**Background**

A builder of small automatic machines (pick-and-place heads, label applicators, light vertical slides) needs an AC servo motor with a holding brake and an absolute encoder. Vertical axes must not drop when power goes, and machines must restart without homing.

**Goals**

- 50 W: 0.16 N m continuous at 3,000 r/min, 0.48 N m peak, 6,000 r/min maximum.
- Hold at least 0.3 N m without power. Release on 24 V, also hot and 10 % low.
- 18-bit absolute position. Turns are counted through power cuts, from a 3.6 V battery in the cabinet.
- Bearings last 20,000 h at 3,000 r/min with 88 N across the shaft tip. The tip also takes 59 N along the shaft.
- Factory cost at most €85 without cables, at 30,000 a year.

**Constraints**

- Mounting: 40 mm square face, pilot 30 h7, two M4 screws on a 46 mm circle. Shaft 8 h6, reaching 25 mm from the face.
- At most 120 mm behind the face, 65 mm from underside to plug tops, and 750 g.
- Existing amplifier: 200 V class, three-phase, 2.7 A at most.
- Existing cables take right-angle screwed plugs, supplied with the motor: power (4 poles), brake (2) and encoder (9). They lead off toward the shaft. A power or brake plug must come off with the other fitted.
- Continuous rated load in 40 °C air, mounted on an aluminium plate 250 × 250 × 6 mm, within insulation class B (130 °C).
- IP65, except where the shaft leaves the motor.
- Touchable metal is earthed through the power cable.

**Design reasoning**

## What the shaft and the supply ask for

0.16 N m at 3,000 r/min (314 rad/s) is 50 W, so the rotor drives the shaft directly. The amplifier's 2.7 A must cover 0.48 N m, so I need at least 0.18 N m per ampere.

The 88 N acts at the tip, 27.7 mm in front of the front bearing's middle. With 77.4 mm between bearings, the front one carries 88 × 105/77.4 = 119 N and the rear one 31 N.

## Sharing out the length

Magnets, brake and encoder stand in line. The flange takes 6 mm, the stator 29, the brake housing 50, and the encoder cover with its gasket 23.5. That is 108.5 mm. The brake gets the most, because its coil has to work hot and on a low supply.

| Choice | Taken | Weighed against it | Why the other loses |
|---|---|---|---|
| Stator core | Twelve separate teeth, wound loose, then joined | One-piece ring, needle-wound | The slot mouth is 0.9 mm, too narrow for a winding needle |
| Poles | 10 on 12 teeth | 8 on 12 teeth | 24 cogging steps a turn instead of 60 |
| Stator body | Thermoset moulded round the winding | Aluminium sleeve, potted inside | One more piece to cast and machine, against the cost limit |
| Brake | Springs, disc gripped on two faces | One friction face | 0.23 N m at the lowest friction; 0.3 is needed |
| Position | Optical disc | Magnet on the shaft end alone | The brake coil's field is close by, and 18 bits leave little room for error |

## Torque within 2.7 A

Each tooth is 3.2 mm wide and 15 mm long, with 66 turns; four coils make a phase. I take 1.65 T in the tooth. Torque per ampere is (3/√2) × 5 pole pairs × 264 turns × 1.65 T × 3.2 mm × 15 mm × 0.966 = 0.21 N m. Rated torque then takes about 0.8 A and peak 2.3 A. At 6,000 r/min the back EMF is about 78 V between lines, well inside a 200 V supply.

The magnets are 2.4 mm thick, bonded to flats and wrapped in glass tape. The running gap is 0.35 mm. At 6,000 r/min each 1.9 g magnet pulls outward with about 8 N, or 0.07 MPa on its bond, which is little: magnet adhesive holds several MPa even hot.

Copper loss is about 3 × 0.8² × 7.7 Ω = 15 W. It leaves through the resin, so I specify a filled compound of at least 0.9 W/m K. I estimate 119–124 °C at the hottest place.

## A shaft that is pushed, pulled and bent

The front bearing (a 608, 8 × 22 × 7) is fixed between a shoulder in the flange and a keeper plate. It stands 0.15 mm out of its seat, so the keeper always clamps it. The rear bearing (6 × 15 × 5) slides, and a wave spring preloads the pair: (4.2 − 2.5) mm × 8 N/mm ≈ 14 N, and 17 N at most.

A forward pull goes from the shaft's collar to the flange shoulder. A push to the rear goes through a snap ring and a bonded ring to the bearing, then to the keeper.

With C = 3.3 kN, the front bearing lasts (3,300/119)³ × 10⁶ turns under the 88 N alone, or 118,000 h at 3,000 r/min. A steady 59 N forward pull and the preload load it like 0.56 × 119 + 1.7 × 76 = 196 N across, and it lasts about 26,500 h. A 698 (8 × 19 × 6, C = 2.24 kN) with a 25 N spring would let the flange be 1 mm thinner, but at 0.56 × 119 + 1.5 × 84 = 193 N it lasts only about 9,000 h.

The weakest shaft section is the snap ring groove, 7.2 mm across: 88 N × 21.9 mm / 36.6 mm³ = 53 MPa before the notch effect. The groove's 0.5 mm radius about doubles that, to 106 MPa. C45 bears it, with about 250 MPa in rotating bending.

## Holding a load without power

Four springs, each pressed 3.65 mm at 5.3 N/mm, give 77 N. The lining's mean radius is 11.85 mm. Two faces hold 77 × 0.3 × 2 × 11.85 mm = 0.55 N m, and 0.46 N m at the specified minimum friction of 0.25.

A permanent-magnet brake would be shorter, but it releases only within a band of current. I prefer a coil that simply needs enough. I estimate a pull of about 150 N across the 0.15 mm gap when hot and 10 % under voltage.

The disc floats on a 13 mm square hub. Three pillars, ground to length, set the gap and stop the armature from turning.

## Position that survives a power cut

An infrared emitter shines through a glass disc onto a detector under the encoder board. The disc is centred to 0.003 mm. At the 8.3 mm track radius that leaves 1.2 minutes of arc, which is measured and stored. When the 5 V is off, two latches count the turns of a small magnet in the disc's hub, on about 10 µA. The latches, their controller, the line driver and its surge protection aren't in the model yet, and need their places on the board.

## Plugs, earth and leads

The power and brake sockets stand on opposite sides of the middle, so the brake cable passes beside the power plug's body. The brake plug's nut ends 0.4 mm behind the power plug's foot.

The earth lead is soldered to a brass lug, which is soldered to the core and silver-brazed to a sleeve round one tie screw. The tie screws clamp that sleeve between the bare faces of flange and housing. The brake socket's long pins plug straight into the coil's terminal, so no brake lead hangs loose. A short harness joins the encoder board to the cover.

The ten plug screws can be touched, and in plastic they would have no path to earth; four of them stand round the 200 V pins. So the power plug's four go into two brass bars soldered to the lug. The brake plug's two go through the socket into the housing. The encoder plug's four go into the aluminium cover, which its own screws join to the housing.

The live metal nearest to a bar is the W lead's joint on the link board, 1.4 mm away through solid resin. At about 10 kV per millimetre that is ample for a 1.5 kV test, as long as the moulding has no voids. Every motor must pass that test, but it can miss a void, so samples must be sawn open too.

## Making 30,000 a year for €85

At this volume tools pay for themselves, so I cast, mould, press or stamp most pieces, and turn the shaft and the small round ones.

| Pieces | Material | Process | What it asks of the shape |
|---|---|---|---|
| Flange, brake housing, encoder cover | Aluminium A380 | Die cast, seats machined, screw holes drilled | Draft, stock on the seats; slides on the cover |
| Stator body | Bakelite-type thermoset, mineral and glass filled | Moulded round the core, ends turned | Ends trued from the core's bore |
| Teeth | M400-50A, 0.5 mm | Stamped, 30 a stack, welded | Tongue and groove at each joint |
| Insulators, bobbin, sockets | PBT-GF30 V0 | Injection moulded | A simple parting; slides on the bobbin |
| Emitter holder | PPS-GF40 | Injection moulded | Draft |
| Rotor core, brake yoke, brake hub | Sintered steel | Pressed and sintered | Shapes that leave the die along one axis |
| Armature, fixed plate | S235 | Stamped, ground | Flat faces |
| Keeper; earth lug | DC01; brass C260 | Stamped | Plain outlines |
| Tie sleeves | Brass C260 | Sawn tube | Square ends |
| Earth bars | Brass C260 | Sawn bar, tapped | Square section |
| Friction disc | Bakelite-type lining | Hot pressed, faced | Faces set the gap |
| Brake springs | Spring steel | Coiled | 3.2 mm outside, for 3.4 mm holes |
| Shaft | C45 | Turned, milled, ground | Steps that fall toward both ends |
| Shaft ring, pillars | Stainless 303 | Turned | Round sections |
| Encoder base, disc hub | 6061-T6 | Turned | Seats cut about one axis |
| Link and encoder boards | FR4 | Etched, soldered | Flat outlines |

Bearings, wave spring, magnets, optics, seals, plugs and screws are bought.

## Putting it together, and getting back in

1. Wind the teeth, close the ring, solder on link board, earth lug with its two bars, and power socket, mould the body and turn its ends.
2. Build the brake and screw it into its housing.
3. Put the rotor in from the front, where hub and friction disc are in view. Press on the rear bearing.
4. Guide the stator over the magnets, press on the flange with its bearing, and tighten the two tie screws. Fit the shaft ring and its snap ring.
5. Fit wave spring, encoder base, disc and board. Store the encoder's error, then close the cover.
6. Fit the brake socket and the plugs.

Four screws open the encoder. The harness is long enough to unplug with the cover held off. The battery is changed with the 5 V on, so the turn count survives.

## Check against the brief

| Target | Verdict |
|---|---|
| Rated and peak torque within 2.7 A | To be tested; 0.8 A and 2.3 A calculated |
| 6,000 r/min | To be tested; 78 V back EMF leaves room |
| Class B at rated load | To be tested on the brief's plate in 40 °C air, with the brake coil's 6.3 W on; 119–124 °C estimated |
| Hold 0.3 N m | Met: 0.46 N m at minimum friction |
| Release at 24 V less 10 %, hot | To be tested; about 150 N against 77 N |
| 18 bits, turns kept | 18-bit disc fitted; accuracy and counting to be tested once the board's missing chips have their places |
| 20,000 h with 88 N across | Met: 118,000 h with 88 N alone, about 26,500 h with a steady 59 N forward as well |
| 59 N along the shaft | Forward met: about 4 MPa of bending in the flange's shoulder, where A380 yields at about 160; to the rear, snap ring and keeper to be tested |
| Mounting face and shaft | Met in size: 40 mm square, pilot 30, two holes for M4 on 46, shaft 7.995 reaching 25 mm; the pilot's h7 must go on its drawing |
| 120 mm, 65 mm, 750 g | Met: 108.5 mm, 58.6 mm, about 675 g |
| Cables toward the shaft | Met at the plugs, of 4, 2 and 9 poles; open for the encoder cable, which is too tight until its socket moves |
| Power and brake plugs off singly | Met, with the brake cable pushed aside for the screws: the power plug can rise 5 mm under it, and its shroud is 4.5 mm high |
| IP65 except at the shaft | To be tested |
| Earth | To be tested; the ten plug screws stand in earthed metal |
| €85 | Not costed; casting, moulding, sintering and the one-step stator body serve it, but prices must be gathered before release |

Weak spots:

- The braked shaft rocks up to about 2.1° in all: 0.77° each way at the hub and 0.28° each way at the armature's slots. The buyer has yet to say whether his vertical axes allow that.
- The encoder cable has only 18 mm between its nut and the brake plug in which to swing aside. That means a bend of about 10 mm radius, hard on a 6.2 mm cable. The encoder socket must move to the power plug's side of the middle, so that its cable passes beside the brake plug and has about 42 mm in which to swing round the power plug.
- The shaft has a 0.35 mm gap and no seal, so a wet machine needs its own.

design.py (build123d, millimetres) builds the pieces and their assembly, and ends with product, the parts list, where each made piece names the folder of its shop programs. Its other words: bodies: what moves as one, the first standing still; joins: how the copies of a body hold; joints: a tree, each at 0 in the pose drawn; after: joints that move first; stops: copies that meet at the end of a range; springs: their two ends; cables: drawn only; order: each copy with the way it comes from, and how far; show: about six seconds of the product at work; stands: false if it is held, hung or bolted down; mounted: what a wall, door or bench holds; yearly: how many are made in a year; spec: the ratings, loads, sizes and flows of such a product; drives: what moves each axis; tools: tool points with their payload. Part 1 of 2:

FILE: design.py
"""AC servo motor, 40 mm frame, 50 W, 200 V class, with a 24 V holding brake and an absolute encoder.

Pieces on the shaft's axis are drawn as seen from the encoder end: x right, y up, z toward the rear.
A station is a distance behind the mounting face. Sockets and plugs are drawn upright, cable toward -y.
"""
import math
from dataclasses import dataclass

from build123d import *


# ---------------------------------------------------------------- sizes
FRAME = 40
CORNER_R = 3
DRAFT, CORE_DRAFT = 0.5, 0.8
STATOR_RELIEF, HOUSING_RELIEF, COVER_RELIEF = 12.8, 13.4, 13.2  # two corners are cut back for the mounting screws
RELIEF_R, EDGE_R, BLOCK_R = 3.4, 0.6, 0.8
BOLT_R = 23  # mounting face of the 40 mm servo frame: pilot 30 h7, two M4 screws on a circle of 46
MOUNT_D, MOUNT_ANGLE = 4.5, 45
TIE_D, TIE_HOLE, TIE_MOUTH, TIE_CORED, TIE_ANGLE, TIE_L, TIE_WASHERS = 3, 3.4, 4.1, 14, 135, 85, 1.6
SLEEVE_D, SLEEVE_WALL = 4.5, 0.5  # brass round each tie screw, from flange to housing
DOWEL_D, DOWEL_L, DOWEL_IN, DOWEL = 2, 6, 2.5, (11.7, -17.4)  # flange and housing are clocked on the stator by a dowel each
M2_HOLE, M2_5_HOLE = 2.4, 2.9
LEAD_IN, PUNCH_LAND = 0.3, 0.2  # a sintered chamfer ends in a flat

FLANGE_T, FLANGE_DRAFT, FLANGE_CHAMFER, TIE_SINK = 6, 1.5, 0.3, 3.5
PILOT_D, PILOT_H, SHAFT_GAP_D = 30, 2.5, 10.3
STATOR_AT, STATOR_L = FLANGE_T, 29
HOUSING_AT, HOUSING_L = STATOR_AT + STATOR_L, 50
REAR_FACE, GASKET_T = HOUSING_AT + HOUSING_L, 0.4  # gaskets of 0.5, as squeezed
SPONGE_T = 0.7  # the cover's gasket of 1, as squeezed when the cover stands on its feet
COVER_AT, LENGTH = REAR_FACE + SPONGE_T, 108.5
COVER_L = LENGTH - COVER_AT

BORE_D, RECESS_L, SPIGOT_D, SPIGOT_ID, SPIGOT_L = 35, 3, 34.97, 31, 2.9  # spigots at both ends of the stator
GROOVE_D, GROOVE_W, GROOVE_AT = 33.45, 1.4, 0.7  # O-ring groove in each spigot
CORD, JOINT_RING_D = 1, 33.5  # O-rings

FRONT_BEARING = dict(bore=8, outside=22, width=7, race=12.1)  # 608
REAR_BEARING = dict(bore=6, outside=15, width=5, race=8.9)  # 696
BEARING_CLEARANCE = "MC5"  # radial play of both as bought, 0.013 to 0.020: the k5 seats and the rotor's heat take part of it
KEEPER_NIP = 0.15  # the outer ring stands out of its seat by more than its width's tolerance, so the keeper always clamps it
COLLAR_AT = FLANGE_T + KEEPER_NIP
FRONT_BEARING_AT = COLLAR_AT - FRONT_BEARING["width"]
RACE_RELIEF_D, RACE_RELIEF = 15.5, 0.3
KEEPER_D, KEEPER_ID, KEEPER_T, KEEPER_R, KEEPER_THREAD = 30.4, 15.5, 1, 13, 4.7
RING_D, RING_AT, RING_CONE = 9.6, -2.8, 8.85  # its cone leaves the snap ring room to drop into its groove, and closes over it at a knock
RING_L = FRONT_BEARING_AT - RING_AT
SNAP_AT, SNAP_WIRE, SNAP_GAP, SNAP_GROOVE_D, SNAP_GROOVE_R = -3.1, 0.8, 2, 7.2, 0.5  # snap ring DIN 7993 A8 and its groove
PRESS, BONDED_PLAY = 0.025, 0.04  # interference of the rotor core; play of the seats that take retaining compound
MOULDED_PLAY = 0.2  # where a moulded piece is located

SHAFT_D, SHAFT_OUT, TIP_THREAD, TIP_DEPTH = 8, 25, 4, 8
H6, K5 = -0.005, 0.005  # middle of the output's band, and of the bearing seats'
COLLAR_D, CORE_SEAT_D, HUB_SEAT_D, NECK_D, DISC_SEAT_D = 11, 10, 9, 7.6, 5
HUB_FLAT, DISC_FLAT, DISC_FLAT_L = 3.9, 2, 4.5  # flats for the two hubs, from the axis
SHAFT_END, CENTRE_D, CENTRE_MOUTH, CENTRE_DEPTH = 95.5, 1, 2.1, 2  # centre hole at the encoder end

POLES, ROTOR_AF, ROTOR_L, MAGNET_W, MAGNET_R, WRAP_T = 10, 19.6, 18, 6.2, 12.2, 0.15
TEETH, CORE_AF, CORE_BORE, SHEET_T, SHEETS = 12, 36.2, 25.4, 0.5, 30  # each tooth is a stack of its own, wound before the ring is closed
TOOTH_W, TIP_R, YOKE_R, SLOT_GAP, TONGUE_W, TONGUE_H = 3.2, 13.5, 16.4, 0.9, 0.8, 0.3
PEG_D, PEG_L, PEG_R = 1, 1.5, 17.1  # pegs of the insulators; their hole lies well back, so the flux has room to leave the tooth
LINER_T, LINER_LAP, LINER_TAIL = 0.2, 1.3, 1  # the liner laps the insulator at each end of the stack
CHEEK_T, CHEEK_R, HEAD_H, WALL_R, WALL_SHORT = 1.6, 0.3, 3.4, 18, 0.4  # insulator: its cheek under the coil's head, and its wall
TURNS, WIRE_D, ENAMELLED_D, LAYERS = 66, 0.224, 0.25, 7  # ten or nine turns a layer
POST_PIN_D, POST_PIN_FOOT, POST_PIN, POST_PIN_LEDGE = 0.6, 0.9, (17.15, 2.5), 2.4  # each end of a coil is wrapped on a pin
RESIN_T = 1.2  # over the front coil heads
HALF_TOOTH = 180 / TEETH
TOOTH_ANGLES = [HALF_TOOTH * (2 * k + 1) for k in range(TEETH)]
CORE_L = SHEETS * SHEET_T
CORE_AT = STATOR_AT + RECESS_L + RESIN_T + HEAD_H
ROTOR_AT = CORE_AT - (ROTOR_L - CORE_L) / 2
LINK_GAP, LINK_T, SOLDER_H = 0.3, 1, 0.2  # resin under the link board, the board, its solder joints
LINK_AT = CORE_AT + CORE_L + HEAD_H + LINK_GAP
LINK_ID, TAB_W, TAB_TOP = 25.8, 12.6, 21.8
LEAD_PITCH, LEAD_Y, LEAD_HOLE, POST_PIN_HOLE = 4.6, 20.6, 1, 0.7
LUG_AT, LUG_T, LUG_W, LUG_ARM, LUG_TOP, LUG_EYE = 19.6, 1.5, 6.6, 4.2, 22, (-11.2, 19.5)  # joins earth lead, core, one sleeve and the earth bars
LUG_BEAM, EARTH_BAR = 2.2, (3, 15, 3)  # the lug's beam ends at two tapped bars, which take the power plug's screws
LUG_HOLE, BRAZE_GAP = 1.2, 0.05  # the lug's saddle laps the sleeve by three times its wall, with a gap for the silver braze

SIDE = 19.95  # half the brake housing's width at its front
VEE_TOP, VEE_Y, VEE_X, CROWN_X = 11.3, 9.3, 18.9, 19.9  # the groove and crown of each side
REAR_WALL = 8
CORED_D, CORED_DEPTH, CORED_R = 5, 3.5, 12.4  # pockets in the rear wall; two take the yoke's screws, one its dowel
WINDOW_D, WINDOW_DEPTH = 8, 9  # for the brake socket's snout
REAR_BEARING_AT = REAR_FACE - REAR_WALL + 0.5
WAVE_D, WAVE_ID, WAVE_T, WAVES, WAVE_TURNS, WAVE_FREE = 14.7, 11.5, 0.2, 3, 4, 4.2  # 8 N/mm: 14 N as fitted, 10 to 17 over 0.4 each way
WAVE_FITTED = REAR_FACE - REAR_BEARING_AT - REAR_BEARING["width"]

YOKE_D, YOKE_ID, YOKE_L, YOKE_DOWEL_HOLE = 34.95, 8.4, 30, 2.1
POCKET_D, POCKET_ID, POCKET_L = 26.8, 18.4, 23.6  # for the brake coil
NOTCH_W, NOTCH_L, TERMINAL, TERMINAL_Y = 3, 5.4, (2.9, 5.2, 2.9), 15.1  # the coil's terminal lies within the yoke's outline
SPRING_D, SPRING_WIRE, SPRING_COILS, SPRING_FREE = 3.2, 0.6, 14, 15.8
SPRINGS, SPRING_R, SPRING_HOLE, SPRING_DEPTH = 4, 6.7, 3.4, 12
GUIDE_R, GUIDE_ANGLE, GUIDE_THREAD, YOKE_THREAD = 15.3, 30, 4.8, 4.2
SPACER_D, SPACER_THREAD, GUIDE_SLOT = 3.7, 2.7, 3.85
STUD_L, STUD_NECK, STUD_NECK_L = 4, 1.5, 1  # each spacer is screwed into the yoke
PLATE_D, ARMATURE_ID, ARMATURE_T, PLATE_T, PLATE_HOLE = 34.4, 8.8, 2.4, 1.9, 2.2
LINING_D, LINING_ID, LINING_T, LINING_RELIEF = 26.4, 21, 2.4, 0.3
BOSS_D, BOSS_H, BOSS_LEAD_IN = 20.2, 1.3, 0.5  # the friction disc's boss leads the hub in
HUB_AF, HUB_R, HUB_L, HUB_PLAY, HUB_GAP = 13, 2, 6, 0.12, 0.5
BOBBIN_T, BOBBIN_L = 0.8, 23.1
AIR_GAP = 0.15  # set to 0.15-0.17 by spacers ground to suit the armature and friction disc; the coil still frees 0.25
YOKE_AT = REAR_FACE - REAR_WALL - YOKE_L
ARMATURE_AT = YOKE_AT - AIR_GAP - ARMATURE_T
LINING_AT = ARMATURE_AT - LINING_T
PLATE_AT = LINING_AT - PLATE_T
HUB_AT = ARMATURE_AT - HUB_GAP - HUB_L
SPACER_L = YOKE_AT - LINING_AT
SPRING_FITTED = SPRING_DEPTH + AIR_GAP

BASE_D, BASE_T, BASE_RIM, BASE_ID = 31.8, 4, 0.8, 10.5  # encoder base
BASE_SCREW_R, BASE_SCREW_ANGLES, HOUSING_THREAD = 10.8, (135, 305), 5.2  # uneven, so that it goes on one way only
BASE_SEAT_D, BASE_SEAT_L, BASE_SPIGOT_ID, BASE_SPIGOT_L = 17.2, 1.9, 15.2, 1.7
HOLDER_D, HOLDER_WALL, HOLDER_L, POST_D, POST_R = 29.6, 1.4, 10.5, 4.5, 12.7
BOARD_DOWEL_ANGLES, BOARD_DOWEL_L, BOARD_DOWEL_IN, BOARD_DOWEL_HOLE = (35, 225), 16, 3, 2.05  # from the base through holder and board
TRACK_R, LED_SEAT_D, LED_SEAT_L, LED_POCKET_D, LED_AT, LED_D = 8.3, 5.8, 7, 4, 3.2, 3
LED_PITCH, LEG_D, LEG_R, LEG_LOW, LEG_IN, LEG_HOLE = 2.54, 0.45, 12, 1.1, 1.1, 1  # the emitter's formed legs
TOWER_W, TOWER_R, TOWER_L, CHANNEL_W = 5.6, 10.7, 9.5, 3.6  # they rise through a tower of the holder
RECEPTACLE_D, RECEPTACLE_HOLE = 1.3, 1.4  # and plug into the board
DISC_D, DISC_ID, DISC_T, DISC_AT = 20, 7, 1, 97
DISC_HUB_D, DISC_HUB_AT, DISC_HUB_L, DISC_HUB_BORE_L = 10, 90.3, 8, 5.8  # it slides 0.5 each way to set the optical gap
DISC_SPIGOT_D, SET_SCREW_D, SET_SCREW_L, SET_SCREW_AT = 6.8, 2.5, 3, 93.2  # the spigot leaves room to centre the disc
TURN_MAGNET_D, TURN_MAGNET_T, TURN_MAGNET_POCKET = 4, 1.5, 4.1  # counts turns while the optics are dark
BOARD_D, BOARD_T = 30.6, 1.6
HEADER_X, HEADER_Y, HEADER = 5.8, -3.5, (7, 4.25, 2.9)  # mouth and size of the board's JST SH header
HARNESS_POLES, HARNESS_PITCH, HARNESS_OUT, HARNESS_H, HARNESS_BOW = 5, 1, 2, 1.5, 11  # its plug, and the slack of its leads
HOLDER_AT = REAR_FACE + BASE_T
BOARD_AT = HOLDER_AT + HOLDER_L

COVER_SIDE, COVER_ID, COVER_WALL = 19.8, 32, 2.2
COVER_VEE = (6.3, 9, 10.7)
STEP, WAIST_R, EAR_AT, EAR_T = 11.5, 19.2, 3.6, 1.8  # the cover is stepped in behind each tie screw, all but an ear
COVER_SCREW, SPOT_D, SPOT_DEPTH, SPOT_WALL = (16.2, 9.2), 4.8, 3, 1.3
FOOT_W, SEAL_W = 4.6, 1.7  # a foot at each screw, outside the seal, stops the cover on the housing
PAD_UNDER = 18.3  # pads that overhang a relief clear the mounting screw's key
COVER_THREAD = 3.1  # for the encoder plug's screws

PIN_D, PIN_UP, PIN_TAIL, PIN_COLLAR = 1, 3.7, 2, 1.4  # the pins end below the shroud's rim, so the key takes first
SHROUD_H, SHROUD_T, SHROUD_KEY, SOCKET_T, GATE_MARK = 4.5, 0.9, 1.5, 1.5, 0.15


@dataclass(frozen=True)
class Port:
    """A socket on top of the motor: where it stands, its seat, and the pattern that its plug shares."""
    x: float
    y: float
    station: float
    pad: tuple
    plate: tuple
    shroud: tuple
    pins: tuple
    screws: tuple
    cable_d: float
    cable_h: float


def corners(x, y):
    return ((x, -y), (x, y), (-x, y), (-x, -y))


def row(count, pitch, y=0):
    return tuple((pitch * (k - (count - 1) / 2), y) for k in range(count))


POWER = Port(-6.7, 23.3, 25.5, (26.6, 19), (16, 15.4), (14, 6), row(4, 3)[::-1], corners(10.5, 6), 6.2, 6.5)  # JN4 pins: 1 earth, 2 U, 3 V, 4 W
BRAKE = Port(7, 26.4, 49.8, (19.6, 17.4), (19.6, 17.4), (6, 8.4), ((0, -1.27), (0, 1.27)), ((7.4, 6.3), (-7.4, -6.3)), 4.7, 6.1)
ENCODER = Port(5.5, 22, 97.8, (25, 20), (13.4, 14.4), (12.4, 8), row(5, 2.1, 1.2) + row(4, 2.1, -1.2), corners(9.2, 6.5), 6.2, 7.3)
EARTH_BARS = [(side * POWER.screws[0][0], 0) for side in (1, -1)]
BRAKE_PAD_Y = 22
PAD_THREADS = (3.3, 5)  # for the screws of the brake's socket and plug: blind over the bore, through over the relief
BRAKE_SOCKET_T = BRAKE.y - BRAKE_PAD_Y - GASKET_T
BRAKE_FIXINGS, FIXING_SINK = tuple((x, -y) for x, y in BRAKE.screws), 2
SNOUT_ID, SNOUT_Y, BRAKE_PIN_Y = 5.8, 18.3, 12.7  # the snout finds the window before the pins reach the coil's terminal
BRAKE_PIN_TAIL = BRAKE.y - SOCKET_T - BRAKE_PIN_Y
LEDGE, WELL_Y = 0.8, 19.5  # under the sockets' plates
EYE_ROOM, EARTH_WAY, EARTH_WELL_Y = (5.4, 3.5), (1.4, 2), 18.8  # for the lug's eye and the earth lead, in front of pin 1
POWER_FOOT, BRAKE_FOOT, ENCODER_FOOT = 1.8, 1.8, 7  # height of each plug under its screws
PLUG_WASHERS = 0.9
POWER_NUT = dict(d=13, tip=8.6, length=10.6, grip=5.4, ribs=36, cable=POWER.cable_d)
BRAKE_NUT = dict(d=11.4, tip=8.2, length=8.8, grip=4.5, ribs=30, cable=BRAKE.cable_d)
POWER_NUT_AT, BRAKE_NUT_AT, ENCODER_NUT_AT = 12.2, 7, 11  # from the plug's middle to the back of its nut

MOTOR = Plane(origin=(0, 0, FRAME / 2), x_dir=(-1, 0, 0), z_dir=(0, 1, 0)).location
UP = (Align.CENTER, Align.CENTER, Align.MIN)
DOWN = (Align.CENTER, Align.CENTER, Align.MAX)


# ---------------------------------------------------------------- sketches that pieces share
def polar(radius, angle):
    return radius * math.cos(math.radians(angle)), radius * math.sin(math.radians(angle))


def opposite(points):
    """The points, and the same half a turn on."""
    return [*points, *((-x, -y) for x, y in points)]


def ring(outside, inside, z=0):
    with BuildSketch(Plane.XY.offset(z)) as sketch:
        Circle(outside / 2)
        Circle(inside / 2, mode=Mode.SUBTRACT)
    return sketch.sketch


def half_section(profile):
    """The face that a turned piece is revolved from: (diameter, z) all round."""
    with BuildSketch(Plane.XZ) as sketch:
        Polygon(*[(d / 2, z) for d, z in profile], align=None)
    return sketch.sketch


def drafted(outline, length, angle=DRAFT):
    """An outline drawn out along its normal, with walls that lean in by the angle."""
    prisms = []
    for face in outline.faces():
        plane = Plane(face)
        prism = Solid.extrude(face, plane.z_dir * length)
        walls = [wall for wall in prism.faces() if abs(wall.normal_at().dot(plane.z_dir)) < 0.5]
        prisms.append(prism.draft(walls, plane, angle if length > 0 else -angle))
    return prisms


def top_of(port, y, station):
    """A plane at height y under a socket, with the socket's own x and y, in a piece that starts at that station."""
    return Plane(origin=(port.x, y, port.station - station), x_dir=(-1, 0, 0), z_dir=(0, 1, 0))


def body_outline(half, relief, flank=None, z=0):
    """The square body, with a relief at two corners. flank: a groove or crown cut out of its left side, and of its right."""
    with BuildSketch(Plane.XY.offset(z)) as sketch:
        RectangleRounded(2 * half, 2 * half, CORNER_R)
        with Locations(*opposite([(relief + 10, relief + 10)])):
            RectangleRounded(20, 20, RELIEF_R, mode=Mode.SUBTRACT)
        if flank:
            with PolarLocations(0, 2):
                add(flank, mode=Mode.SUBTRACT)
        fillet([v for v in sketch.vertices() if abs(min(abs(v.X), abs(v.Y)) - relief) < 1e-6 and max(abs(v.X), abs(v.Y)) > VEE_X - 0.1], EDGE_R)
    return sketch.sketch


def stator_outline():
    return body_outline(FRAME / 2, STATOR_RELIEF, z=STATOR_L)


def housing_outline():
    with BuildSketch() as flank:
        with BuildLine():
            Polyline((-VEE_X, -VEE_Y), (-VEE_X, -FRAME), (-FRAME, -FRAME), (-FRAME, VEE_TOP), (-SIDE, VEE_TOP), (-VEE_X, VEE_Y))
            ThreePointArc((-VEE_X, VEE_Y), (-CROWN_X, 0), (-VEE_X, -VEE_Y))
        make_face()
    return body_outline(SIDE, HOUSING_RELIEF, flank.sketch)


def cover_outline():
    with BuildSketch() as flank:
        Polygon((-COVER_SIDE, COVER_VEE[0]), (-VEE_X, COVER_VEE[1]), (-COVER_SIDE, COVER_VEE[2]), (-FRAME, VEE_Y), align=None)
    return body_outline(COVER_SIDE, COVER_RELIEF, flank.sketch)


def on_joint(radius, side=1, short=0):
    """A corner of a tooth about +x: so far out along it, and so far short of its joint with the next tooth."""
    half = math.radians(HALF_TOOTH)
    return radius, side * (radius * math.tan(half) - short / math.cos(half))


def tooth_shoe():
    """What lies between the bore and the coil."""
    with BuildSketch() as sketch:
        Polygon(*(on_joint(radius, side, SLOT_GAP / 2) for radius, side in ((TIP_R, -1), (TIP_R, 1), (TIP_R / 2, 1), (TIP_R / 2, -1))), align=None)
        Circle(CORE_BORE / 2, mode=Mode.SUBTRACT)
    return sketch.sketch


def tooth_back(outside=CORE_AF / 2, short=0):
    """A tooth's share of the ring behind the coils."""
    with BuildSketch() as sketch:
        Polygon(*(on_joint(radius, side, short) for radius, side in ((outside, -1), (outside, 1), (YOKE_R, 1), (YOKE_R, -1))), align=None)
    return sketch.sketch


def core_outline(z=0):
    with BuildSketch(Plane.XY.offset(z)) as sketch:
        RegularPolygon(CORE_AF / 2, TEETH, major_radius=False)
    return sketch.sketch


def keyed(size, grow=0, z=0):
    """A shroud's outline: one corner is cut off, so that the plug goes on one way only."""
    with BuildSketch(Plane.XY.offset(z)) as sketch:
        Rectangle(*size)
        chamfer(sketch.vertices().sort_by(lambda v: v.X + v.Y)[-1], SHROUD_KEY)
        if grow:
            offset(amount=grow, kind=Kind.INTERSECTION)
    return sketch.sketch


# ---------------------------------------------------------------- flange and rotor
def make_flange():
    with BuildPart() as flange:
        with BuildSketch():
            RectangleRounded(FRAME, FRAME, CORNER_R)
        extrude(amount=FLANGE_T, taper=FLANGE_DRAFT)
        chamfer(flange.faces().sort_by(Axis.Z)[0].edges(), FLANGE_CHAMFER)
        Cylinder(PILOT_D / 2, PILOT_H, align=DOWN)
        chamfer(flange.faces().sort_by(Axis.Z)[0].edges(), 0.2)
        extrude(ring(SPIGOT_D, SPIGOT_ID, FLANGE_T), SPIGOT_L)
        chamfer(flange.faces().sort_by(Axis.Z)[-1].outer_wire().edges(), LEAD_IN)
        extrude(ring(BORE_D, GROOVE_D, FLANGE_T + GROOVE_AT), GROOVE_W, mode=Mode.SUBTRACT)
        revolve(half_section([(0, -PILOT_H), *bearing_seat(), (0, FLANGE_T)]), Axis.Z, mode=Mode.SUBTRACT)
        with Locations((0, 0, FLANGE_T)):
            with PolarLocations(BOLT_R, 2, MOUNT_ANGLE):
                Hole(MOUNT_D / 2)
            with PolarLocations(KEEPER_R, 3, 90):
                Cylinder(1, KEEPER_THREAD, align=DOWN, mode=Mode.SUBTRACT)
            with Locations(DOWEL):
                Cylinder(DOWEL_D / 2, DOWEL_IN, align=DOWN, mode=Mode.SUBTRACT)
        with Locations(Plane.XY.reverse()), PolarLocations(BOLT_R, 2, -TIE_ANGLE):
            CounterSinkHole(TIE_D / 2, TIE_SINK / 2, counter_sink_angle=90)
    return flange.part


def bearing_seat():
    """The flange's bore, from the front: shaft gap, relief for the inner ring, seat, lead-in."""
    seat, floor = FRONT_BEARING["outside"], FRONT_BEARING_AT
    return [(SHAFT_GAP_D, -PILOT_H), (SHAFT_GAP_D, floor - RACE_RELIEF), (RACE_RELIEF_D, floor - RACE_RELIEF), (RACE_RELIEF_D, floor),
            (seat, floor), (seat, FLANGE_T - LEAD_IN), (seat + 2 * LEAD_IN, FLANGE_T)]


def make_keeper():
    with BuildPart() as keeper:
        extrude(ring(KEEPER_D, KEEPER_ID), KEEPER_T)
        with PolarLocations(KEEPER_R, 3, 90):
            Hole(M2_HOLE / 2)
    return keeper.part


SHAFT_STEPS = {
    "output": (SHAFT_D + H6, -SHAFT_OUT, FRONT_BEARING_AT),
    "front bearing": (FRONT_BEARING["bore"] + K5, FRONT_BEARING_AT, COLLAR_AT),
    "collar": (COLLAR_D, COLLAR_AT, ROTOR_AT),
    "rotor core": (CORE_SEAT_D + PRESS, ROTOR_AT, HUB_AT),
    "brake hub": (HUB_SEAT_D - BONDED_PLAY, HUB_AT, HUB_AT + HUB_L),
    "neck": (NECK_D, HUB_AT + HUB_L, REAR_BEARING_AT),
    "rear bearing": (REAR_BEARING["bore"] + K5, REAR_BEARING_AT, DISC_HUB_AT - 0.5),
    "disc hub": (DISC_SEAT_D + 2 * H6, DISC_HUB_AT - 0.5, SHAFT_END),
}
SHAFT_FLATS = [(HUB_FLAT, HUB_AT, HUB_L), (DISC_FLAT, SHAFT_END - DISC_FLAT_L, DISC_FLAT_L)]  # height over the axis, station, length
LED_IN_STEPS = ("rotor core", "brake hub", "rear bearing", "disc hub")


def make_shaft():
    with BuildPart() as shaft:
        for d, start, end in SHAFT_STEPS.values():
            with Locations((0, 0, start)):
                Cylinder(d / 2, end - start, align=UP)
        ends = [-SHAFT_OUT, *(SHAFT_STEPS[name][2] for name in LED_IN_STEPS)]
        chamfer([face.outer_wire().edge() for face in shaft.faces().filter_by(Axis.Z) if any(abs(face.center().Z - z) < 1e-6 for z in ends)], LEAD_IN)
        with Locations((0, 0, SNAP_AT)):
            Torus(SNAP_GROOVE_D / 2 + SNAP_GROOVE_R, SNAP_GROOVE_R, mode=Mode.SUBTRACT)
        for height, start, length in SHAFT_FLATS:
            with Locations((0, height, start)):
                Box(COLLAR_D, COLLAR_D, length, align=(Align.CENTER, Align.MIN, Align.MIN), mode=Mode.SUBTRACT)
        with Locations(Plane.XY.offset(-SHAFT_OUT).reverse()):
            CounterSinkHole(TIP_THREAD / 2, TIP_THREAD / 2 + 0.2, TIP_DEPTH, 60)
        with Locations((0, 0, SHAFT_END)):
            CounterSinkHole(CENTRE_D / 2, CENTRE_MOUTH / 2, CENTRE_DEPTH, 60)
    return shaft.part


def make_shaft_ring():
    """Slips over the output without marking it, and passes thrust from the snap ring to the bearing."""
    with BuildPart() as collar:
        Cylinder(RING_D / 2, RING_L, align=UP)
        with Locations(Plane.XY.reverse()):
            CounterSinkHole((SHAFT_D + BONDED_PLAY) / 2, RING_CONE / 2, counter_sink_angle=90)
    return collar.part


def make_snap_ring():
    with BuildPart() as snap:
        Torus((SNAP_GROOVE_D + SNAP_WIRE) / 2, SNAP_WIRE / 2)
        Box(SNAP_GAP, SHAFT_D, 2 * SNAP_WIRE, align=(Align.CENTER, Align.MAX, Align.CENTER), mode=Mode.SUBTRACT)
    return snap.part


def rotor_outline():
    with BuildSketch() as sketch:
        RegularPolygon(ROTOR_AF / 2, POLES, major_radius=False, rotation=180 / POLES)
    return sketch.sketch


def make_rotor_core():
    with BuildPart() as core:
        extrude(rotor_outline(), ROTOR_L)
        with Locations(Plane.XY.reverse()):
            CounterSinkHole(CORE_SEAT_D / 2, CORE_SEAT_D / 2 + LEAD_IN, counter_sink_angle=90)
    return core.part


def make_magnet():
    with BuildPart() as magnet:
        with BuildSketch():
            with Locations((ROTOR_AF / 2, 0)):
                Rectangle(MAGNET_R, MAGNET_W, align=(Align.MIN, Align.CENTER))
            Circle(MAGNET_R, mode=Mode.INTERSECT)
        extrude(amount=ROTOR_L)
    return magnet.part


def make_tube(outside, inside, length):
    with BuildPart() as tube:
        extrude(ring(outside, inside), length)
    return tube.part


# ---------------------------------------------------------------- stator
def make_lamination():
    """One sheet of one tooth, about +x. A tongue and a groove line it up with its neighbours."""
    joint_r = (YOKE_R + CORE_AF / 2) / 2 / math.cos(math.radians(HALF_TOOTH))
    with BuildPart() as sheet:
        with BuildSketch():
            add([tooth_shoe(), tooth_back()])
            with Locations((TIP_R, 0)):
                Rectangle(YOKE_R - TIP_R, TOOTH_W, align=(Align.MIN, Align.CENTER))
            for angle, mode in ((HALF_TOOTH, Mode.ADD), (-HALF_TOOTH, Mode.SUBTRACT)):
                with PolarLocations(joint_r, 1, angle):
                    Polygon((TONGUE_W / 2, 0), (0, TONGUE_H), (-TONGUE_W / 2, 0), (0, -TONGUE_H), align=None, mode=mode)
            with Locations((PEG_R, 0)):
                Circle(PEG_D / 2, mode=Mode.SUBTRACT)
        extrude(amount=SHEET_T)
    return sheet.part


def make_liner():
    """Laid on the tooth before winding, then folded over the coil's side: it parts the phases too. Its two edges lie together in the slot's mouth."""
    with BuildPart() as liner:
        with BuildSketch():
            for inset, mode in ((0, Mode.ADD), (LINER_T, Mode.SUBTRACT)):
                inner, outer, flank = TIP_R + inset, YOKE_R - inset, TOOTH_W / 2 + inset
                Polygon((inner, flank), (outer, flank), on_joint(outer, short=inset), on_joint(inner, short=inset), align=None, mode=mode)
            with Locations(Pos(on_joint(TIP_R)) * Rot(0, 0, HALF_TOOTH)):
                Rectangle(LINER_TAIL, 2 * LINER_T, align=(Align.MAX, Align.MAX))
                with Locations((0, -LINER_T)):
                    Rectangle(2 * LINER_TAIL, 0.02, mode=Mode.SUBTRACT)
        extrude(amount=CORE_L / 2 + LINER_LAP, both=True)
    return liner.part


POST_PINS = [(POST_PIN[0], side * POST_PIN[1]) for side in (-1, 1)]
POST_PIN_L = HEAD_H + LINK_GAP + LINK_T + SOLDER_H - POST_PIN_FOOT


def make_insulator(rear=False):
    """Carries the coil's head clear of the tooth's end, between a lip and a wall. The rear one has the coil's two pins, and the link board lies on it."""
    with BuildPart() as insulator:
        with Locations((TIP_R, 0)):
            Box(YOKE_R - TIP_R, TOOTH_W, CHEEK_T, align=(Align.MIN, Align.CENTER, Align.MIN))
        fillet(insulator.edges().filter_by(Axis.X).group_by(Axis.Z)[-1], CHEEK_R)
        extrude(tooth_shoe(), HEAD_H)
        extrude(tooth_back(WALL_R, WALL_SHORT), POST_PIN_LEDGE if rear else HEAD_H)
        with Locations((PEG_R, 0)):
            Cylinder((PEG_D - MOULDED_PLAY) / 2, PEG_L, align=DOWN)
        if rear:
            with Locations((YOKE_R, 0)):
                Box(WALL_R - YOKE_R, TOOTH_W, HEAD_H + LINK_GAP, align=(Align.MIN, Align.CENTER, Align.MIN))
            with Locations((0, 0, POST_PIN_FOOT)), Locations(*POST_PINS):
                Cylinder(POST_PIN_D / 2, POST_PIN_L, align=UP, mode=Mode.SUBTRACT)
    return insulator.part


def make_coil():
    """Wound on the loose tooth as it spins: the layers nest along the slots and cross over at the heads. Drawn as the room that they fill"""
    side, head = ENAMELLED_D * (1 + (LAYERS - 1) * math.cos(math.radians(30))), LAYERS * ENAMELLED_D
    width, length = TOOTH_W + 2 * LINER_T, CORE_L + 2 * CHEEK_T
    with BuildPart() as coil:
        with BuildSketch(Plane.YZ.offset(TIP_R + LINER_T)):
            RectangleRounded(width + 2 * side, length + 2 * head, CHEEK_R + side)
            RectangleRounded(width, length, CHEEK_R, mode=Mode.SUBTRACT)
        extrude(amount=YOKE_R - TIP_R - 2 * LINER_T)
    return coil.part


LEAD_PADS = [(-LEAD_PITCH * k, LEAD_Y) for k in (2, 1, 0)]  # U, V, W
COIL_PADS = [tuple(Vector(pin).rotate(Axis.Z, angle))[:2] for angle in TOOTH_ANGLES for pin in POST_PINS]
TIES = opposite([polar(BOLT_R, TIE_ANGLE)])


def link_outline():
    with BuildSketch() as sketch:
        add(core_outline())
        with Locations((LEAD_PADS[1][0], TAB_TOP)):
            Rectangle(TAB_W, TAB_TOP / 2, align=(Align.CENTER, Align.MAX))
        fillet(sketch.vertices().group_by(Axis.Y)[-1], 0.8)
        Circle(LINK_ID / 2, mode=Mode.SUBTRACT)
    return sketch.sketch


def make_link_board():
    with BuildPart() as board:
        extrude(link_outline(), LINK_T)
        with Locations(*LEAD_PADS):
            Hole(LEAD_HOLE / 2)
        with Locations(*COIL_PADS):
            Hole(POST_PIN_HOLE / 2)
    return board.part


def make_earth_lug(gap=BRAZE_GAP):
    """Its saddle is silver-brazed to a tie sleeve, and its foot soldered to the back of a tooth. The earth lead is hooked through its eye and soldered; an earth bar is soldered to each end of its beam."""
    elbow = Vector((CORE_AF / 2 + LUG_ARM / 2 + 0.5, -LUG_W / 2)).rotate(Axis.Z, TIE_ANGLE)
    with BuildPart() as lug:
        with BuildSketch():
            with PolarLocations(CORE_AF / 2, 1, TIE_ANGLE):
                Rectangle(LUG_TOP - CORE_AF / 2, LUG_W, align=(Align.MIN, Align.CENTER))
            SlotCenterPoint((elbow + Vector(LUG_EYE)) / 2, LUG_EYE, LUG_ARM)
            with Locations((POWER.x, POWER.y - EARTH_BAR[2])):
                Rectangle(2 * POWER.screws[0][0] - EARTH_BAR[0], LUG_BEAM)
            with Locations(TIES[0]):
                Circle(SLEEVE_D / 2 + gap, mode=Mode.SUBTRACT)
            with Locations(LUG_EYE):
                Circle(LUG_HOLE / 2, mode=Mode.SUBTRACT)
        extrude(amount=LUG_T)
    return lug.part


def make_tie_sleeve():
    return make_tube(SLEEVE_D, SLEEVE_D - 2 * SLEEVE_WALL, STATOR_L)


def make_earth_bar():
    """Takes two of the power plug's screws, and earths them."""
    with BuildPart() as bar:
        Box(*EARTH_BAR, align=DOWN)
        with Locations(*((0, y) for _, y in POWER.screws[:2])):
            Hole(1)
    return bar.part


def wound_stator():
    """The room that the wound core, its link board and the earth lug with its braze take in the resin; the resin between the coils is left out"""
    start = RECESS_L + RESIN_T
    with BuildPart() as room:
        extrude(core_outline(start), LINK_AT + LINK_T + SOLDER_H - STATOR_AT - start)
        with BuildSketch(Plane.XY.offset(LINK_AT - STATOR_AT)):
            add(link_outline())
        extrude(amount=LINK_T)
        with Locations((0, 0, LUG_AT - STATOR_AT)):
            add(make_earth_lug(gap=0))
        Cylinder(CORE_BORE / 2, STATOR_L, align=UP, mode=Mode.SUBTRACT)
    return room.part


def stator_skin():
    """The resin's outside, with the raised block of the power socket."""
    with BuildPart() as skin:
        with BuildSketch(Plane.XY.offset(STATOR_L), mode=Mode.PRIVATE) as block:
            with Locations((POWER.x, POWER.y + 1)):
                Rectangle(POWER.pad[0], 9, align=(Align.CENTER, Align.MAX))
        add(drafted(block.sketch, -POWER.pad[1]))
        fillet(skin.faces().sort_by(Axis.Z)[0].edges().filter_by(Axis.Y), BLOCK_R)
        add(drafted(stator_outline(), -STATOR_L))
        split(bisect_by=top_of(POWER, POWER.y, STATOR_AT), keep=Keep.BOTTOM)
    return skin.part


def tie_cores(stock=0):
    """Each tie screw's hole in the housing is cored from the rear and drilled from the front, so that the sleeve bears with its whole end."""
    with BuildPart() as cores:
        with Locations((0, 0, HOUSING_L - TIE_CORED)), PolarLocations(BOLT_R, 2, TIE_ANGLE):
            Cone(TIE_HOLE / 2, TIE_MOUTH / 2, TIE_CORED + stock, align=UP)
    return cores.part


def power_well():
    """The room that the power socket and its leads take in the resin; the resin between the leads is left out"""
    with BuildPart() as well:
        with Locations(top_of(POWER, POWER.y, STATOR_AT)):
            Box(*POWER.plate, SOCKET_T, align=DOWN)
            with Locations((POWER.plate[0] / 2, 0)):
                Box(2 * GATE_MARK, 2, SOCKET_T, align=DOWN)
            Box(POWER.plate[0] - 2 * LEDGE, POWER.plate[1] / 2 - LEDGE, POWER.y - WELL_Y, align=(Align.CENTER, Align.MIN, Align.MAX))
            with Locations((POWER.pins[0][0], LUG_AT + LUG_T / 2 - POWER.station)):
                Box(*EYE_ROOM, POWER.y - EARTH_WELL_Y, align=DOWN)
            with Locations((*POWER.pins[0], EARTH_WELL_Y - POWER.y)):
                Box(EARTH_WAY[0], POWER.station - LUG_AT, EARTH_WAY[1], align=(Align.CENTER, Align.MAX, Align.MIN))
            with Locations(*POWER.pins):
                Cylinder(PIN_D / 2, SOCKET_T + PIN_TAIL, align=DOWN)
    return well.part


def make_stator_body():
    with BuildPart() as body:
        add(stator_skin())
        extrude(ring(SPIGOT_D, SPIGOT_ID, STATOR_L), SPIGOT_L)
        chamfer(body.faces().sort_by(Axis.Z)[-1].outer_wire().edges(), LEAD_IN)
        extrude(ring(BORE_D, GROOVE_D, STATOR_L + GROOVE_AT), GROOVE_W, mode=Mode.SUBTRACT)
        revolve(half_section([(0, 0), (BORE_D + 2 * LEAD_IN, 0), (BORE_D, LEAD_IN), (BORE_D, RECESS_L), (0, RECESS_L)]), Axis.Z, mode=Mode.SUBTRACT)
        with Locations((0, 0, STATOR_L)):
            CounterSinkHole(CORE_BORE / 2, CORE_BORE / 2 + LEAD_IN, counter_sink_angle=90)
        add(wound_stator(), mode=Mode.SUBTRACT)
        add(power_well(), mode=Mode.SUBTRACT)
        with Locations(top_of(POWER, POWER.y, STATOR_AT)):
            with Locations(*EARTH_BARS):
                Box(*EARTH_BAR, align=DOWN, mode=Mode.SUBTRACT)
            with Locations(*POWER.screws):
                Cylinder(1, EARTH_BAR[2] + 0.8, align=DOWN, mode=Mode.SUBTRACT)
        with Locations(*TIES):
            Cylinder(SLEEVE_D / 2, STATOR_L, align=UP, mode=Mode.SUBTRACT)
        with Locations(Plane((*DOWEL, 0)), Plane((*DOWEL, STATOR_L), z_dir=(0, 0, -1))):
            Cone((DOWEL_D + MOULDED_PLAY) / 2, (DOWEL_D + MOULDED_PLAY / 2) / 2, DOWEL_L - DOWEL_IN + 0.5, align=UP, mode=Mode.SUBTRACT)
    return body.part


# ---------------------------------------------------------------- brake
def pad_underside(port, station):
    """Where a pad overhangs a relief, its underside rises to the rear."""
    return top_of(port, PAD_UNDER, station).rotated((-DRAFT - 0.1, 0, 0))


def pad(port, top, station):
    """The raised seat of a socket."""
    with BuildPart() as block:
        with BuildSketch(top_of(port, PAD_UNDER - 1, station)):
            RectangleRounded(*port.pad, 2.2)
        extrude(amount=top - PAD_UNDER + 1, taper=1)
        split(bisect_by=pad_underside(port, station))
    return block.part


def housing_skin():
    with BuildPart() as skin:
        add(drafted(housing_outline(), HOUSING_L))
        add(pad(BRAKE, BRAKE_PAD_Y, HOUSING_AT))
    return skin.part


def cored_pockets(stock=0):
    with BuildPart() as pockets:
        with BuildSketch(Plane.XY.offset(HOUSING_L - CORED_DEPTH), mode=Mode.PRIVATE) as floors:
            with Locations(*opposite([polar(CORED_R, angle) for angle in (0, 45, 90)])):
                Circle(CORED_D / 2)
        add(drafted(floors.sketch, CORED_DEPTH + stock, -5))
    return pockets.part


BASE_SCREWS = [polar(BASE_SCREW_R, angle) for angle in BASE_SCREW_ANGLES]
COVER_SCREWS = corners(*COVER_SCREW)


def make_housing():
    seat = REAR_BEARING["outside"] + 0.01  # the rear bearing slides in its seat
    with BuildPart() as housing:
        add(housing_skin())
        with Locations(Plane.XY.reverse()):
            CounterSinkHole(BORE_D / 2, BORE_D / 2 + LEAD_IN, HOUSING_L - REAR_WALL, 90)
        add(cored_pockets(), mode=Mode.SUBTRACT)
        add(tie_cores(), mode=Mode.SUBTRACT)
        with PolarLocations(BOLT_R, 2, TIE_ANGLE):
            Cylinder(TIE_HOLE / 2, HOUSING_L - TIE_CORED, align=UP, mode=Mode.SUBTRACT)
        with Locations(DOWEL):
            Cylinder(DOWEL_D / 2, DOWEL_IN, align=UP, mode=Mode.SUBTRACT)
        with Locations((0, 0, HOUSING_L - BASE_SEAT_L)):
            CounterSinkHole(seat / 2, seat / 2 + LEAD_IN, counter_sink_angle=90)
        with Locations((0, 0, HOUSING_L)):
            CounterSinkHole(BASE_SEAT_D / 2, BASE_SEAT_D / 2 + LEAD_IN, BASE_SEAT_L, 90)
            with Locations((CORED_R, 0)):
                Hole(YOKE_DOWEL_HOLE / 2, REAR_WALL)
            with PolarLocations(CORED_R, 2, 90):
                Hole(M2_5_HOLE / 2, REAR_WALL)
            with Locations(*BASE_SCREWS, *COVER_SCREWS):
                Hole(1, HOUSING_THREAD)
        with Locations(top_of(BRAKE, BRAKE_PAD_Y, HOUSING_AT)):
            Hole(WINDOW_D / 2, WINDOW_DEPTH)
            for fixing, depth in zip(BRAKE_FIXINGS + BRAKE.screws, 2 * PAD_THREADS):
                with Locations(fixing):
                    Hole(1, depth)
    return housing.part


def make_yoke():
    with BuildPart() as yoke:
        Cylinder(YOKE_D / 2, YOKE_L - LEAD_IN, align=UP)
        with Locations((0, 0, YOKE_L)):
            Cone(YOKE_D / 2 - PUNCH_LAND, YOKE_D / 2 - PUNCH_LAND - LEAD_IN, LEAD_IN, align=DOWN)
        Hole(YOKE_ID / 2)
        extrude(ring(POCKET_D, POCKET_ID), POCKET_L, mode=Mode.SUBTRACT)
        with Locations((BRAKE.x, POCKET_ID / 2)):
            Box(NOTCH_W, YOKE_D / 2, NOTCH_L, align=(Align.CENTER, Align.MIN, Align.MIN), mode=Mode.SUBTRACT)
        with PolarLocations(SPRING_R, SPRINGS, 45):
            Cylinder(SPRING_HOLE / 2, SPRING_DEPTH, align=UP, mode=Mode.SUBTRACT)
        with PolarLocations(GUIDE_R, 3, GUIDE_ANGLE):
            Cylinder(1, GUIDE_THREAD, align=UP, mode=Mode.SUBTRACT)
        with Locations((0, 0, YOKE_L)), PolarLocations(CORED_R, 2, 90):
            Hole(1.25, YOKE_THREAD)
        with Locations((CORED_R, 0, YOKE_L)):
            Hole(DOWEL_D / 2, DOWEL_IN)
    return yoke.part


BOBBIN_ID, BOBBIN_D = POCKET_ID + MOULDED_PLAY, POCKET_D - MOULDED_PLAY
BOBBIN_TAPER = 2 * BOBBIN_L * math.tan(math.radians(DRAFT))
WINDING_ID = BOBBIN_ID + 2 * BOBBIN_T + BOBBIN_TAPER
WINDING = [(WINDING_ID, BOBBIN_T + 0.2), (BOBBIN_D, BOBBIN_T), (BOBBIN_D, BOBBIN_L - BOBBIN_T), (WINDING_ID, BOBBIN_L - BOBBIN_T - 0.2)]


def make_bobbin():
    with BuildPart() as bobbin:
        Cylinder(BOBBIN_D / 2, BOBBIN_L, align=UP)
        Cone(BOBBIN_ID / 2, (BOBBIN_ID + BOBBIN_TAPER) / 2, BOBBIN_L, align=UP, mode=Mode.SUBTRACT)
        revolve(half_section(WINDING), Axis.Z, mode=Mode.SUBTRACT)
    return bobbin.part


def make_brake_coil():
    with BuildPart() as coil:
        revolve(half_section(WINDING), Axis.Z)
    return coil.part


def make_armature():
    with BuildPart() as armature:
        with BuildSketch():
            Circle(PLATE_D / 2)
            Circle(ARMATURE_ID / 2, mode=Mode.SUBTRACT)
            with PolarLocations(GUIDE_R + 2, 3, GUIDE_ANGLE):
                SlotCenterToCenter(4, GUIDE_SLOT, mode=Mode.SUBTRACT)
        extrude(amount=ARMATURE_T)
    return armature.part


def make_spacer():
    """A pillar with a stud for the yoke and a thread for the plate's screw. It is run in with a collet, and guides the armature."""
    with BuildPart() as spacer:
        Cylinder(SPACER_D / 2, SPACER_L, align=UP)
        with Locations((0, 0, SPACER_L)):
            Cylinder(1, STUD_L, align=UP)
        chamfer(spacer.faces().sort_by(Axis.Z)[-1].edges(), LEAD_IN)
        extrude(ring(SPACER_D, STUD_NECK, SPACER_L), STUD_NECK_L, mode=Mode.SUBTRACT)
        Cylinder(1, SPACER_THREAD, align=UP, mode=Mode.SUBTRACT)
    return spacer.part


def hub_square(grow=0, z=0):
    with BuildSketch(Plane.XY.offset(z)) as sketch:
        RectangleRounded(HUB_AF + 2 * grow, HUB_AF + 2 * grow, HUB_R + grow)
    return sketch.sketch


def make_friction_disc():
    with BuildPart() as disc:
        Cylinder(LINING_D / 2, LINING_T, align=UP)
        Cylinder(BOSS_D / 2, BOSS_H, align=DOWN)
        with Locations((0, 0, LINING_T)):
            Hole(LINING_ID / 2, LINING_RELIEF)
        extrude(hub_square(HUB_PLAY / 2), LINING_T, both=True, mode=Mode.SUBTRACT)
        chamfer(disc.faces().sort_by(Axis.Z)[0].inner_wires()[0].edges(), BOSS_LEAD_IN)
    return disc.part


def hub_bore():
    with BuildSketch() as sketch:
        Circle(HUB_SEAT_D / 2)
        with Locations((0, HUB_FLAT + BONDED_PLAY / 2)):
            Rectangle(HUB_SEAT_D, HUB_SEAT_D, align=(Align.CENTER, Align.MIN), mode=Mode.SUBTRACT)
    return sketch.sketch


def make_brake_hub():
    """The flat in its bore carries the torque; retaining compound takes up the play."""
    with BuildPart() as hub:
        extrude(hub_square(), HUB_L - LEAD_IN)
        extrude(hub_square(-PUNCH_LAND, HUB_L - LEAD_IN), LEAD_IN, taper=45)
        extrude(hub_bore(), HUB_L, mode=Mode.SUBTRACT)
    return hub.part


def make_fixed_plate():
    with BuildPart() as plate:
        extrude(ring(PLATE_D, LINING_ID), PLATE_T)
        with PolarLocations(GUIDE_R, 3, GUIDE_ANGLE):
            Hole(PLATE_HOLE / 2)
    return plate.part


# ---------------------------------------------------------------- encoder
BOARD_DOWELS = [polar(POST_R, angle) for angle in BOARD_DOWEL_ANGLES]
LED_PADS = [(side * LED_PITCH / 2, -LEG_R) for side in (1, -1)]


def make_encoder_base():
    with BuildPart() as base:
        Cylinder(BASE_D / 2, BASE_T + BASE_RIM, align=UP)
        Cylinder((BASE_SEAT_D - 0.02) / 2, BASE_SPIGOT_L, align=DOWN)
        ends = base.faces().sort_by(Axis.Z)
        chamfer(ends[0].edges() + ends[-1].edges(), LEAD_IN)
        Cylinder(BASE_SPIGOT_ID / 2, BASE_SPIGOT_L, align=DOWN, mode=Mode.SUBTRACT)
        with Locations((0, 0, BASE_T + BASE_RIM)):
            CounterBoreHole(BASE_ID / 2, (HOLDER_D + MOULDED_PLAY) / 2, BASE_RIM)
        with Locations((0, 0, BASE_T)):
            with Locations(*BASE_SCREWS):
                Hole(M2_HOLE / 2, BASE_T)
            with PolarLocations(POST_R, 2):
                Hole(1, BASE_T)
            with Locations(*BOARD_DOWELS):
                Hole(DOWEL_D / 2, BASE_T)
    return base.part


def emitter_ways():
    """What is open from the holder's underside: the emitter's pocket, the channel of its legs, and a notch for the set screw's key."""
    with BuildPart() as ways:
        with Locations((0, -TRACK_R)):
            Cylinder(LED_POCKET_D / 2, LED_AT, align=UP)
            Box(CHANNEL_W, LEG_R + LEG_HOLE / 2 - TRACK_R, 2 * LEG_LOW, align=(Align.CENTER, Align.MAX, Align.MIN))
        with Locations((0, HOLDER_D / 2)):
            Box(SET_SCREW_D, 3 * HOLDER_WALL, SET_SCREW_AT + SET_SCREW_D / 2 - HOLDER_AT, align=UP)
    return ways.part

def make_holder():
    """The dust ring round the code disc, with four posts under the board, a seat for the emitter and a tower for its legs."""
    posts = (0, 180, *BOARD_DOWEL_ANGLES)
    with BuildPart() as holder:
        with BuildSketch():
            Circle(HOLDER_D / 2)
        extrude(amount=HOLDER_L, taper=CORE_DRAFT)
        with BuildSketch(Plane.XY.offset(HOLDER_L), mode=Mode.PRIVATE) as room:
            Circle(HOLDER_D / 2 - HOLDER_WALL)
            for angle in posts:
                with PolarLocations(POST_R + 2, 1, angle):
                    SlotCenterToCenter(4, POST_D, mode=Mode.SUBTRACT)
        add(drafted(room.sketch, -HOLDER_L, CORE_DRAFT), mode=Mode.SUBTRACT)
        with Locations((0, -TRACK_R)):
            Cone(LED_SEAT_D / 2, LED_SEAT_D / 2 - 0.1, LED_SEAT_L, align=UP)
            Cylinder((LED_D + MOULDED_PLAY) / 2, LED_SEAT_L, align=UP, mode=Mode.SUBTRACT)
        with BuildSketch(mode=Mode.PRIVATE) as tower:
            with Locations((0, -TOWER_R)):
                Rectangle(TOWER_W, HOLDER_D / 2 - HOLDER_WALL / 2 - TOWER_R, align=(Align.CENTER, Align.MAX))
        add(drafted(tower.sketch, TOWER_L))
        add(emitter_ways(), mode=Mode.SUBTRACT)
        with Locations(*LED_PADS):
            Cone(LEG_HOLE / 2, LEG_HOLE / 2 + 0.1, TOWER_L, align=UP, mode=Mode.SUBTRACT)
        with Locations(*(polar(POST_R, angle) for angle in posts)):
            Cone(M2_HOLE / 2 - 0.05, M2_HOLE / 2 + 0.07, HOLDER_L, align=UP, mode=Mode.SUBTRACT)
    return holder.part


def make_disc_hub():
    with BuildPart() as hub:
        Cylinder(DISC_HUB_D / 2, DISC_AT - DISC_HUB_AT, align=UP)
        Cylinder(DISC_SPIGOT_D / 2, DISC_HUB_L, align=UP)
        with Locations(Plane.XY.reverse()):
            CounterSinkHole(DISC_SEAT_D / 2, DISC_SEAT_D / 2 + LEAD_IN, DISC_HUB_BORE_L, 90)
        with Locations((0, 0, DISC_HUB_L)):
            Hole(TURN_MAGNET_POCKET / 2, TURN_MAGNET_T)
        with BuildSketch(Plane.ZX):
            with Locations((SET_SCREW_AT - DISC_HUB_AT, 0)):
                Circle(SET_SCREW_D / 2)
        extrude(amount=DISC_HUB_D, mode=Mode.SUBTRACT)
    return hub.part


def make_encoder_board():
    with BuildPart() as board:
        Cylinder(BOARD_D / 2, BOARD_T, align=UP)
        with PolarLocations(POST_R, 2):
            Hole(M2_HOLE / 2)
        with Locations(*BOARD_DOWELS):
            Hole(BOARD_DOWEL_HOLE / 2)
        with Locations(*LED_PADS):
            Hole(RECEPTACLE_HOLE / 2)
    return board.part


def corner_steps(z):
    """The two corners behind the tie screws, outside the cover's round waist."""
    with BuildSketch(Plane.XY.offset(z)) as sketch:
        with Locations(*opposite([(-STEP - 6, STEP + 6)])):
            Rectangle(12, 12)
        Circle(WAIST_R, mode=Mode.SUBTRACT)
    return sketch.sketch


def cover_mouth():
    """The cover's inside: four arcs that centre it on the encoder base, and a bay behind each flat."""
    reach = COVER_SIDE - COVER_WALL
    with BuildSketch() as sketch:
        with PolarLocations(0, 2):
            with Locations((COVER_WALL - STEP, reach)):
                RectangleRounded(STEP + COVER_RELIEF - 2 * COVER_WALL, reach, 1.2, align=(Align.MIN, Align.MAX))
        RectangleRounded(2 * reach, 2 * (COVER_SCREW[1] - SEAL_W) - FOOT_W, 1.2)
        Circle(COVER_ID / 2)
    return sketch.sketch


def cover_room():
    with BuildPart() as room:
        add(drafted(cover_mouth(), COVER_L - COVER_WALL, CORE_DRAFT))
        with Locations((0, 0, COVER_L - SPOT_DEPTH - COVER_WALL)), Locations(*COVER_SCREWS):
            Cone(SPOT_D / 2 + SPOT_WALL - 0.1, SPOT_D / 2 + SPOT_WALL, SPOT_DEPTH, align=UP, mode=Mode.SUBTRACT)
    return room.part


def cover_screw_ways():
    with BuildPart() as ways:
        with Locations((0, 0, -SPONGE_T)), Locations(*COVER_SCREWS):
            Cylinder(M2_HOLE / 2, SPONGE_T + COVER_L - SPOT_DEPTH, align=UP)
    return ways.part


def cover_feet(grow=0):
    """Four patches of the cover's rim, outside the seal."""
    with BuildSketch() as sketch:
        with GridLocations(0, 2 * COVER_SCREW[1], 1, 2):
            Rectangle(2 * FRAME, FOOT_W + 2 * grow)
        Circle(COVER_ID / 2 + SEAL_W - grow, mode=Mode.SUBTRACT)
        add(cover_outline(), mode=Mode.INTERSECT)
    return sketch.sketch


def encoder_well():
    """The encoder socket's seat, the window under it, and the threads for the plug's four screws."""
    with BuildPart() as well:
        with Locations(top_of(ENCODER, ENCODER.y, COVER_AT)):
            Box(*(size + MOULDED_PLAY for size in ENCODER.plate), SOCKET_T, align=DOWN)
            with Locations(*ENCODER.screws):
                Cylinder(1, COVER_THREAD, align=DOWN)
        with BuildSketch(top_of(ENCODER, ENCODER.y, COVER_AT)):
            RectangleRounded(*(size - 2 * LEDGE for size in ENCODER.plate), 1)
        extrude(amount=-12, taper=1)
    return well.part


def make_cover():
    with BuildPart() as cover:
        add(drafted(cover_outline(), COVER_L))
        add(drafted(corner_steps(0), EAR_AT), mode=Mode.SUBTRACT)
        add(drafted(corner_steps(COVER_L), EAR_AT + EAR_T - COVER_L), mode=Mode.SUBTRACT)
        add(pad(ENCODER, ENCODER.y, COVER_AT))
        add(cover_room(), mode=Mode.SUBTRACT)
        add(encoder_well(), mode=Mode.SUBTRACT)
        extrude(cover_feet(), -SPONGE_T)
        with BuildSketch(Plane.XY.offset(COVER_L)):
            with Locations(*corners(COVER_SCREW[0] + 3, COVER_SCREW[1] + 3)):
                RectangleRounded(SPOT_D + 6, SPOT_D + 6, SPOT_D / 2)
        extrude(amount=-SPOT_DEPTH, taper=1, mode=Mode.SUBTRACT)
        add(cover_screw_ways(), mode=Mode.SUBTRACT)
    return cover.part


# ---------------------------------------------------------------- sockets
def make_socket(port):
    """A plate with a keyed shroud, moulded round the pins. The brake's is thicker, has a snout for the housing's window, and carries its own screws."""
    with BuildPart() as socket:
        if port is BRAKE:
            with BuildSketch(Plane.XY.offset(-BRAKE_SOCKET_T)):
                RectangleRounded(*port.plate, 2.2)
            extrude(amount=BRAKE_SOCKET_T, taper=1)
            with BuildSketch(Plane.XY.offset(-BRAKE_SOCKET_T)):
                Circle((WINDOW_D - MOULDED_PLAY) / 2)
            extrude(amount=SNOUT_Y - BRAKE.y + BRAKE_SOCKET_T, taper=DRAFT)
            chamfer(socket.faces().sort_by(Axis.Z)[0].edges(), LEAD_IN)
            with BuildSketch(Plane.XY.offset(SNOUT_Y - BRAKE.y)):
                Circle(SNOUT_ID / 2)
            extrude(amount=BRAKE.y - SOCKET_T - SNOUT_Y, taper=1, mode=Mode.SUBTRACT)
            with BuildSketch():
                with Locations(*((x + math.copysign(3, x), y + math.copysign(3, y)) for x, y in BRAKE_FIXINGS)):
                    RectangleRounded(SPOT_D + 6, SPOT_D + 6, SPOT_D / 2)
            extrude(amount=-FIXING_SINK, taper=1, mode=Mode.SUBTRACT)
            with Locations(*BRAKE_FIXINGS):
                Hole(M2_HOLE / 2)
            with Locations(*port.screws):
                Hole(M2_HOLE / 2)
        else:
            Box(*port.plate, SOCKET_T, align=DOWN)
        extrude(keyed(port.shroud), SHROUD_H, taper=DRAFT)
        chamfer(socket.faces().sort_by(Axis.Z)[-1].edges(), LEAD_IN)
        extrude(keyed(port.shroud, -SHROUD_T, SHROUD_H), -SHROUD_H, taper=DRAFT, mode=Mode.SUBTRACT)
        with Locations(*port.pins):
            add(make_pin(), mode=Mode.SUBTRACT)
    return socket.part


# ---------------------------------------------------------------- bought parts
def mating_face(port):
    """What a plug leaves free: a groove for the shroud, a contact for each pin, and the cable's way."""
    with BuildPart() as room:
        extrude(keyed(port.shroud, 0.1), SHROUD_H)
        extrude(keyed(port.shroud, 0.6), 0.5, taper=45)
        extrude(keyed(port.shroud, -SHROUD_T - 0.15), SHROUD_H, mode=Mode.SUBTRACT)
        with Locations(*port.pins):
            Cylinder(PIN_D / 2, PIN_UP, align=UP)
            Cone(PIN_D / 2 + LEAD_IN, PIN_D / 2, LEAD_IN, align=UP)
        with BuildSketch(Plane.XZ.offset(port.shroud[1] / 2 + 1)):
            with Locations((0, port.cable_h)):
                Circle(port.cable_d / 2)
        extrude(amount=25)
        with Locations(*port.screws):
            Cylinder(M2_HOLE / 2, 8, align=UP)
    return room.part


def neck(port, nut, start):
    """The threaded neck of a plug, out to the floor of its nut."""
    with BuildPart() as stub:
        with BuildSketch(Plane.XZ):
            with Locations((0, port.cable_h)):
                Circle(nut["d"] / 2 - 1.4)
        extrude(amount=start + nut["grip"])
    return stub.part


def arch(width, height, radius, y):
    """An upright section with round shoulders."""
    with BuildSketch(Plane.XZ.offset(-y)) as sketch:
        Rectangle(width, height, align=(Align.CENTER, Align.MIN))
        fillet(sketch.vertices().group_by(Axis.Y)[-1], radius)
    return sketch.sketch
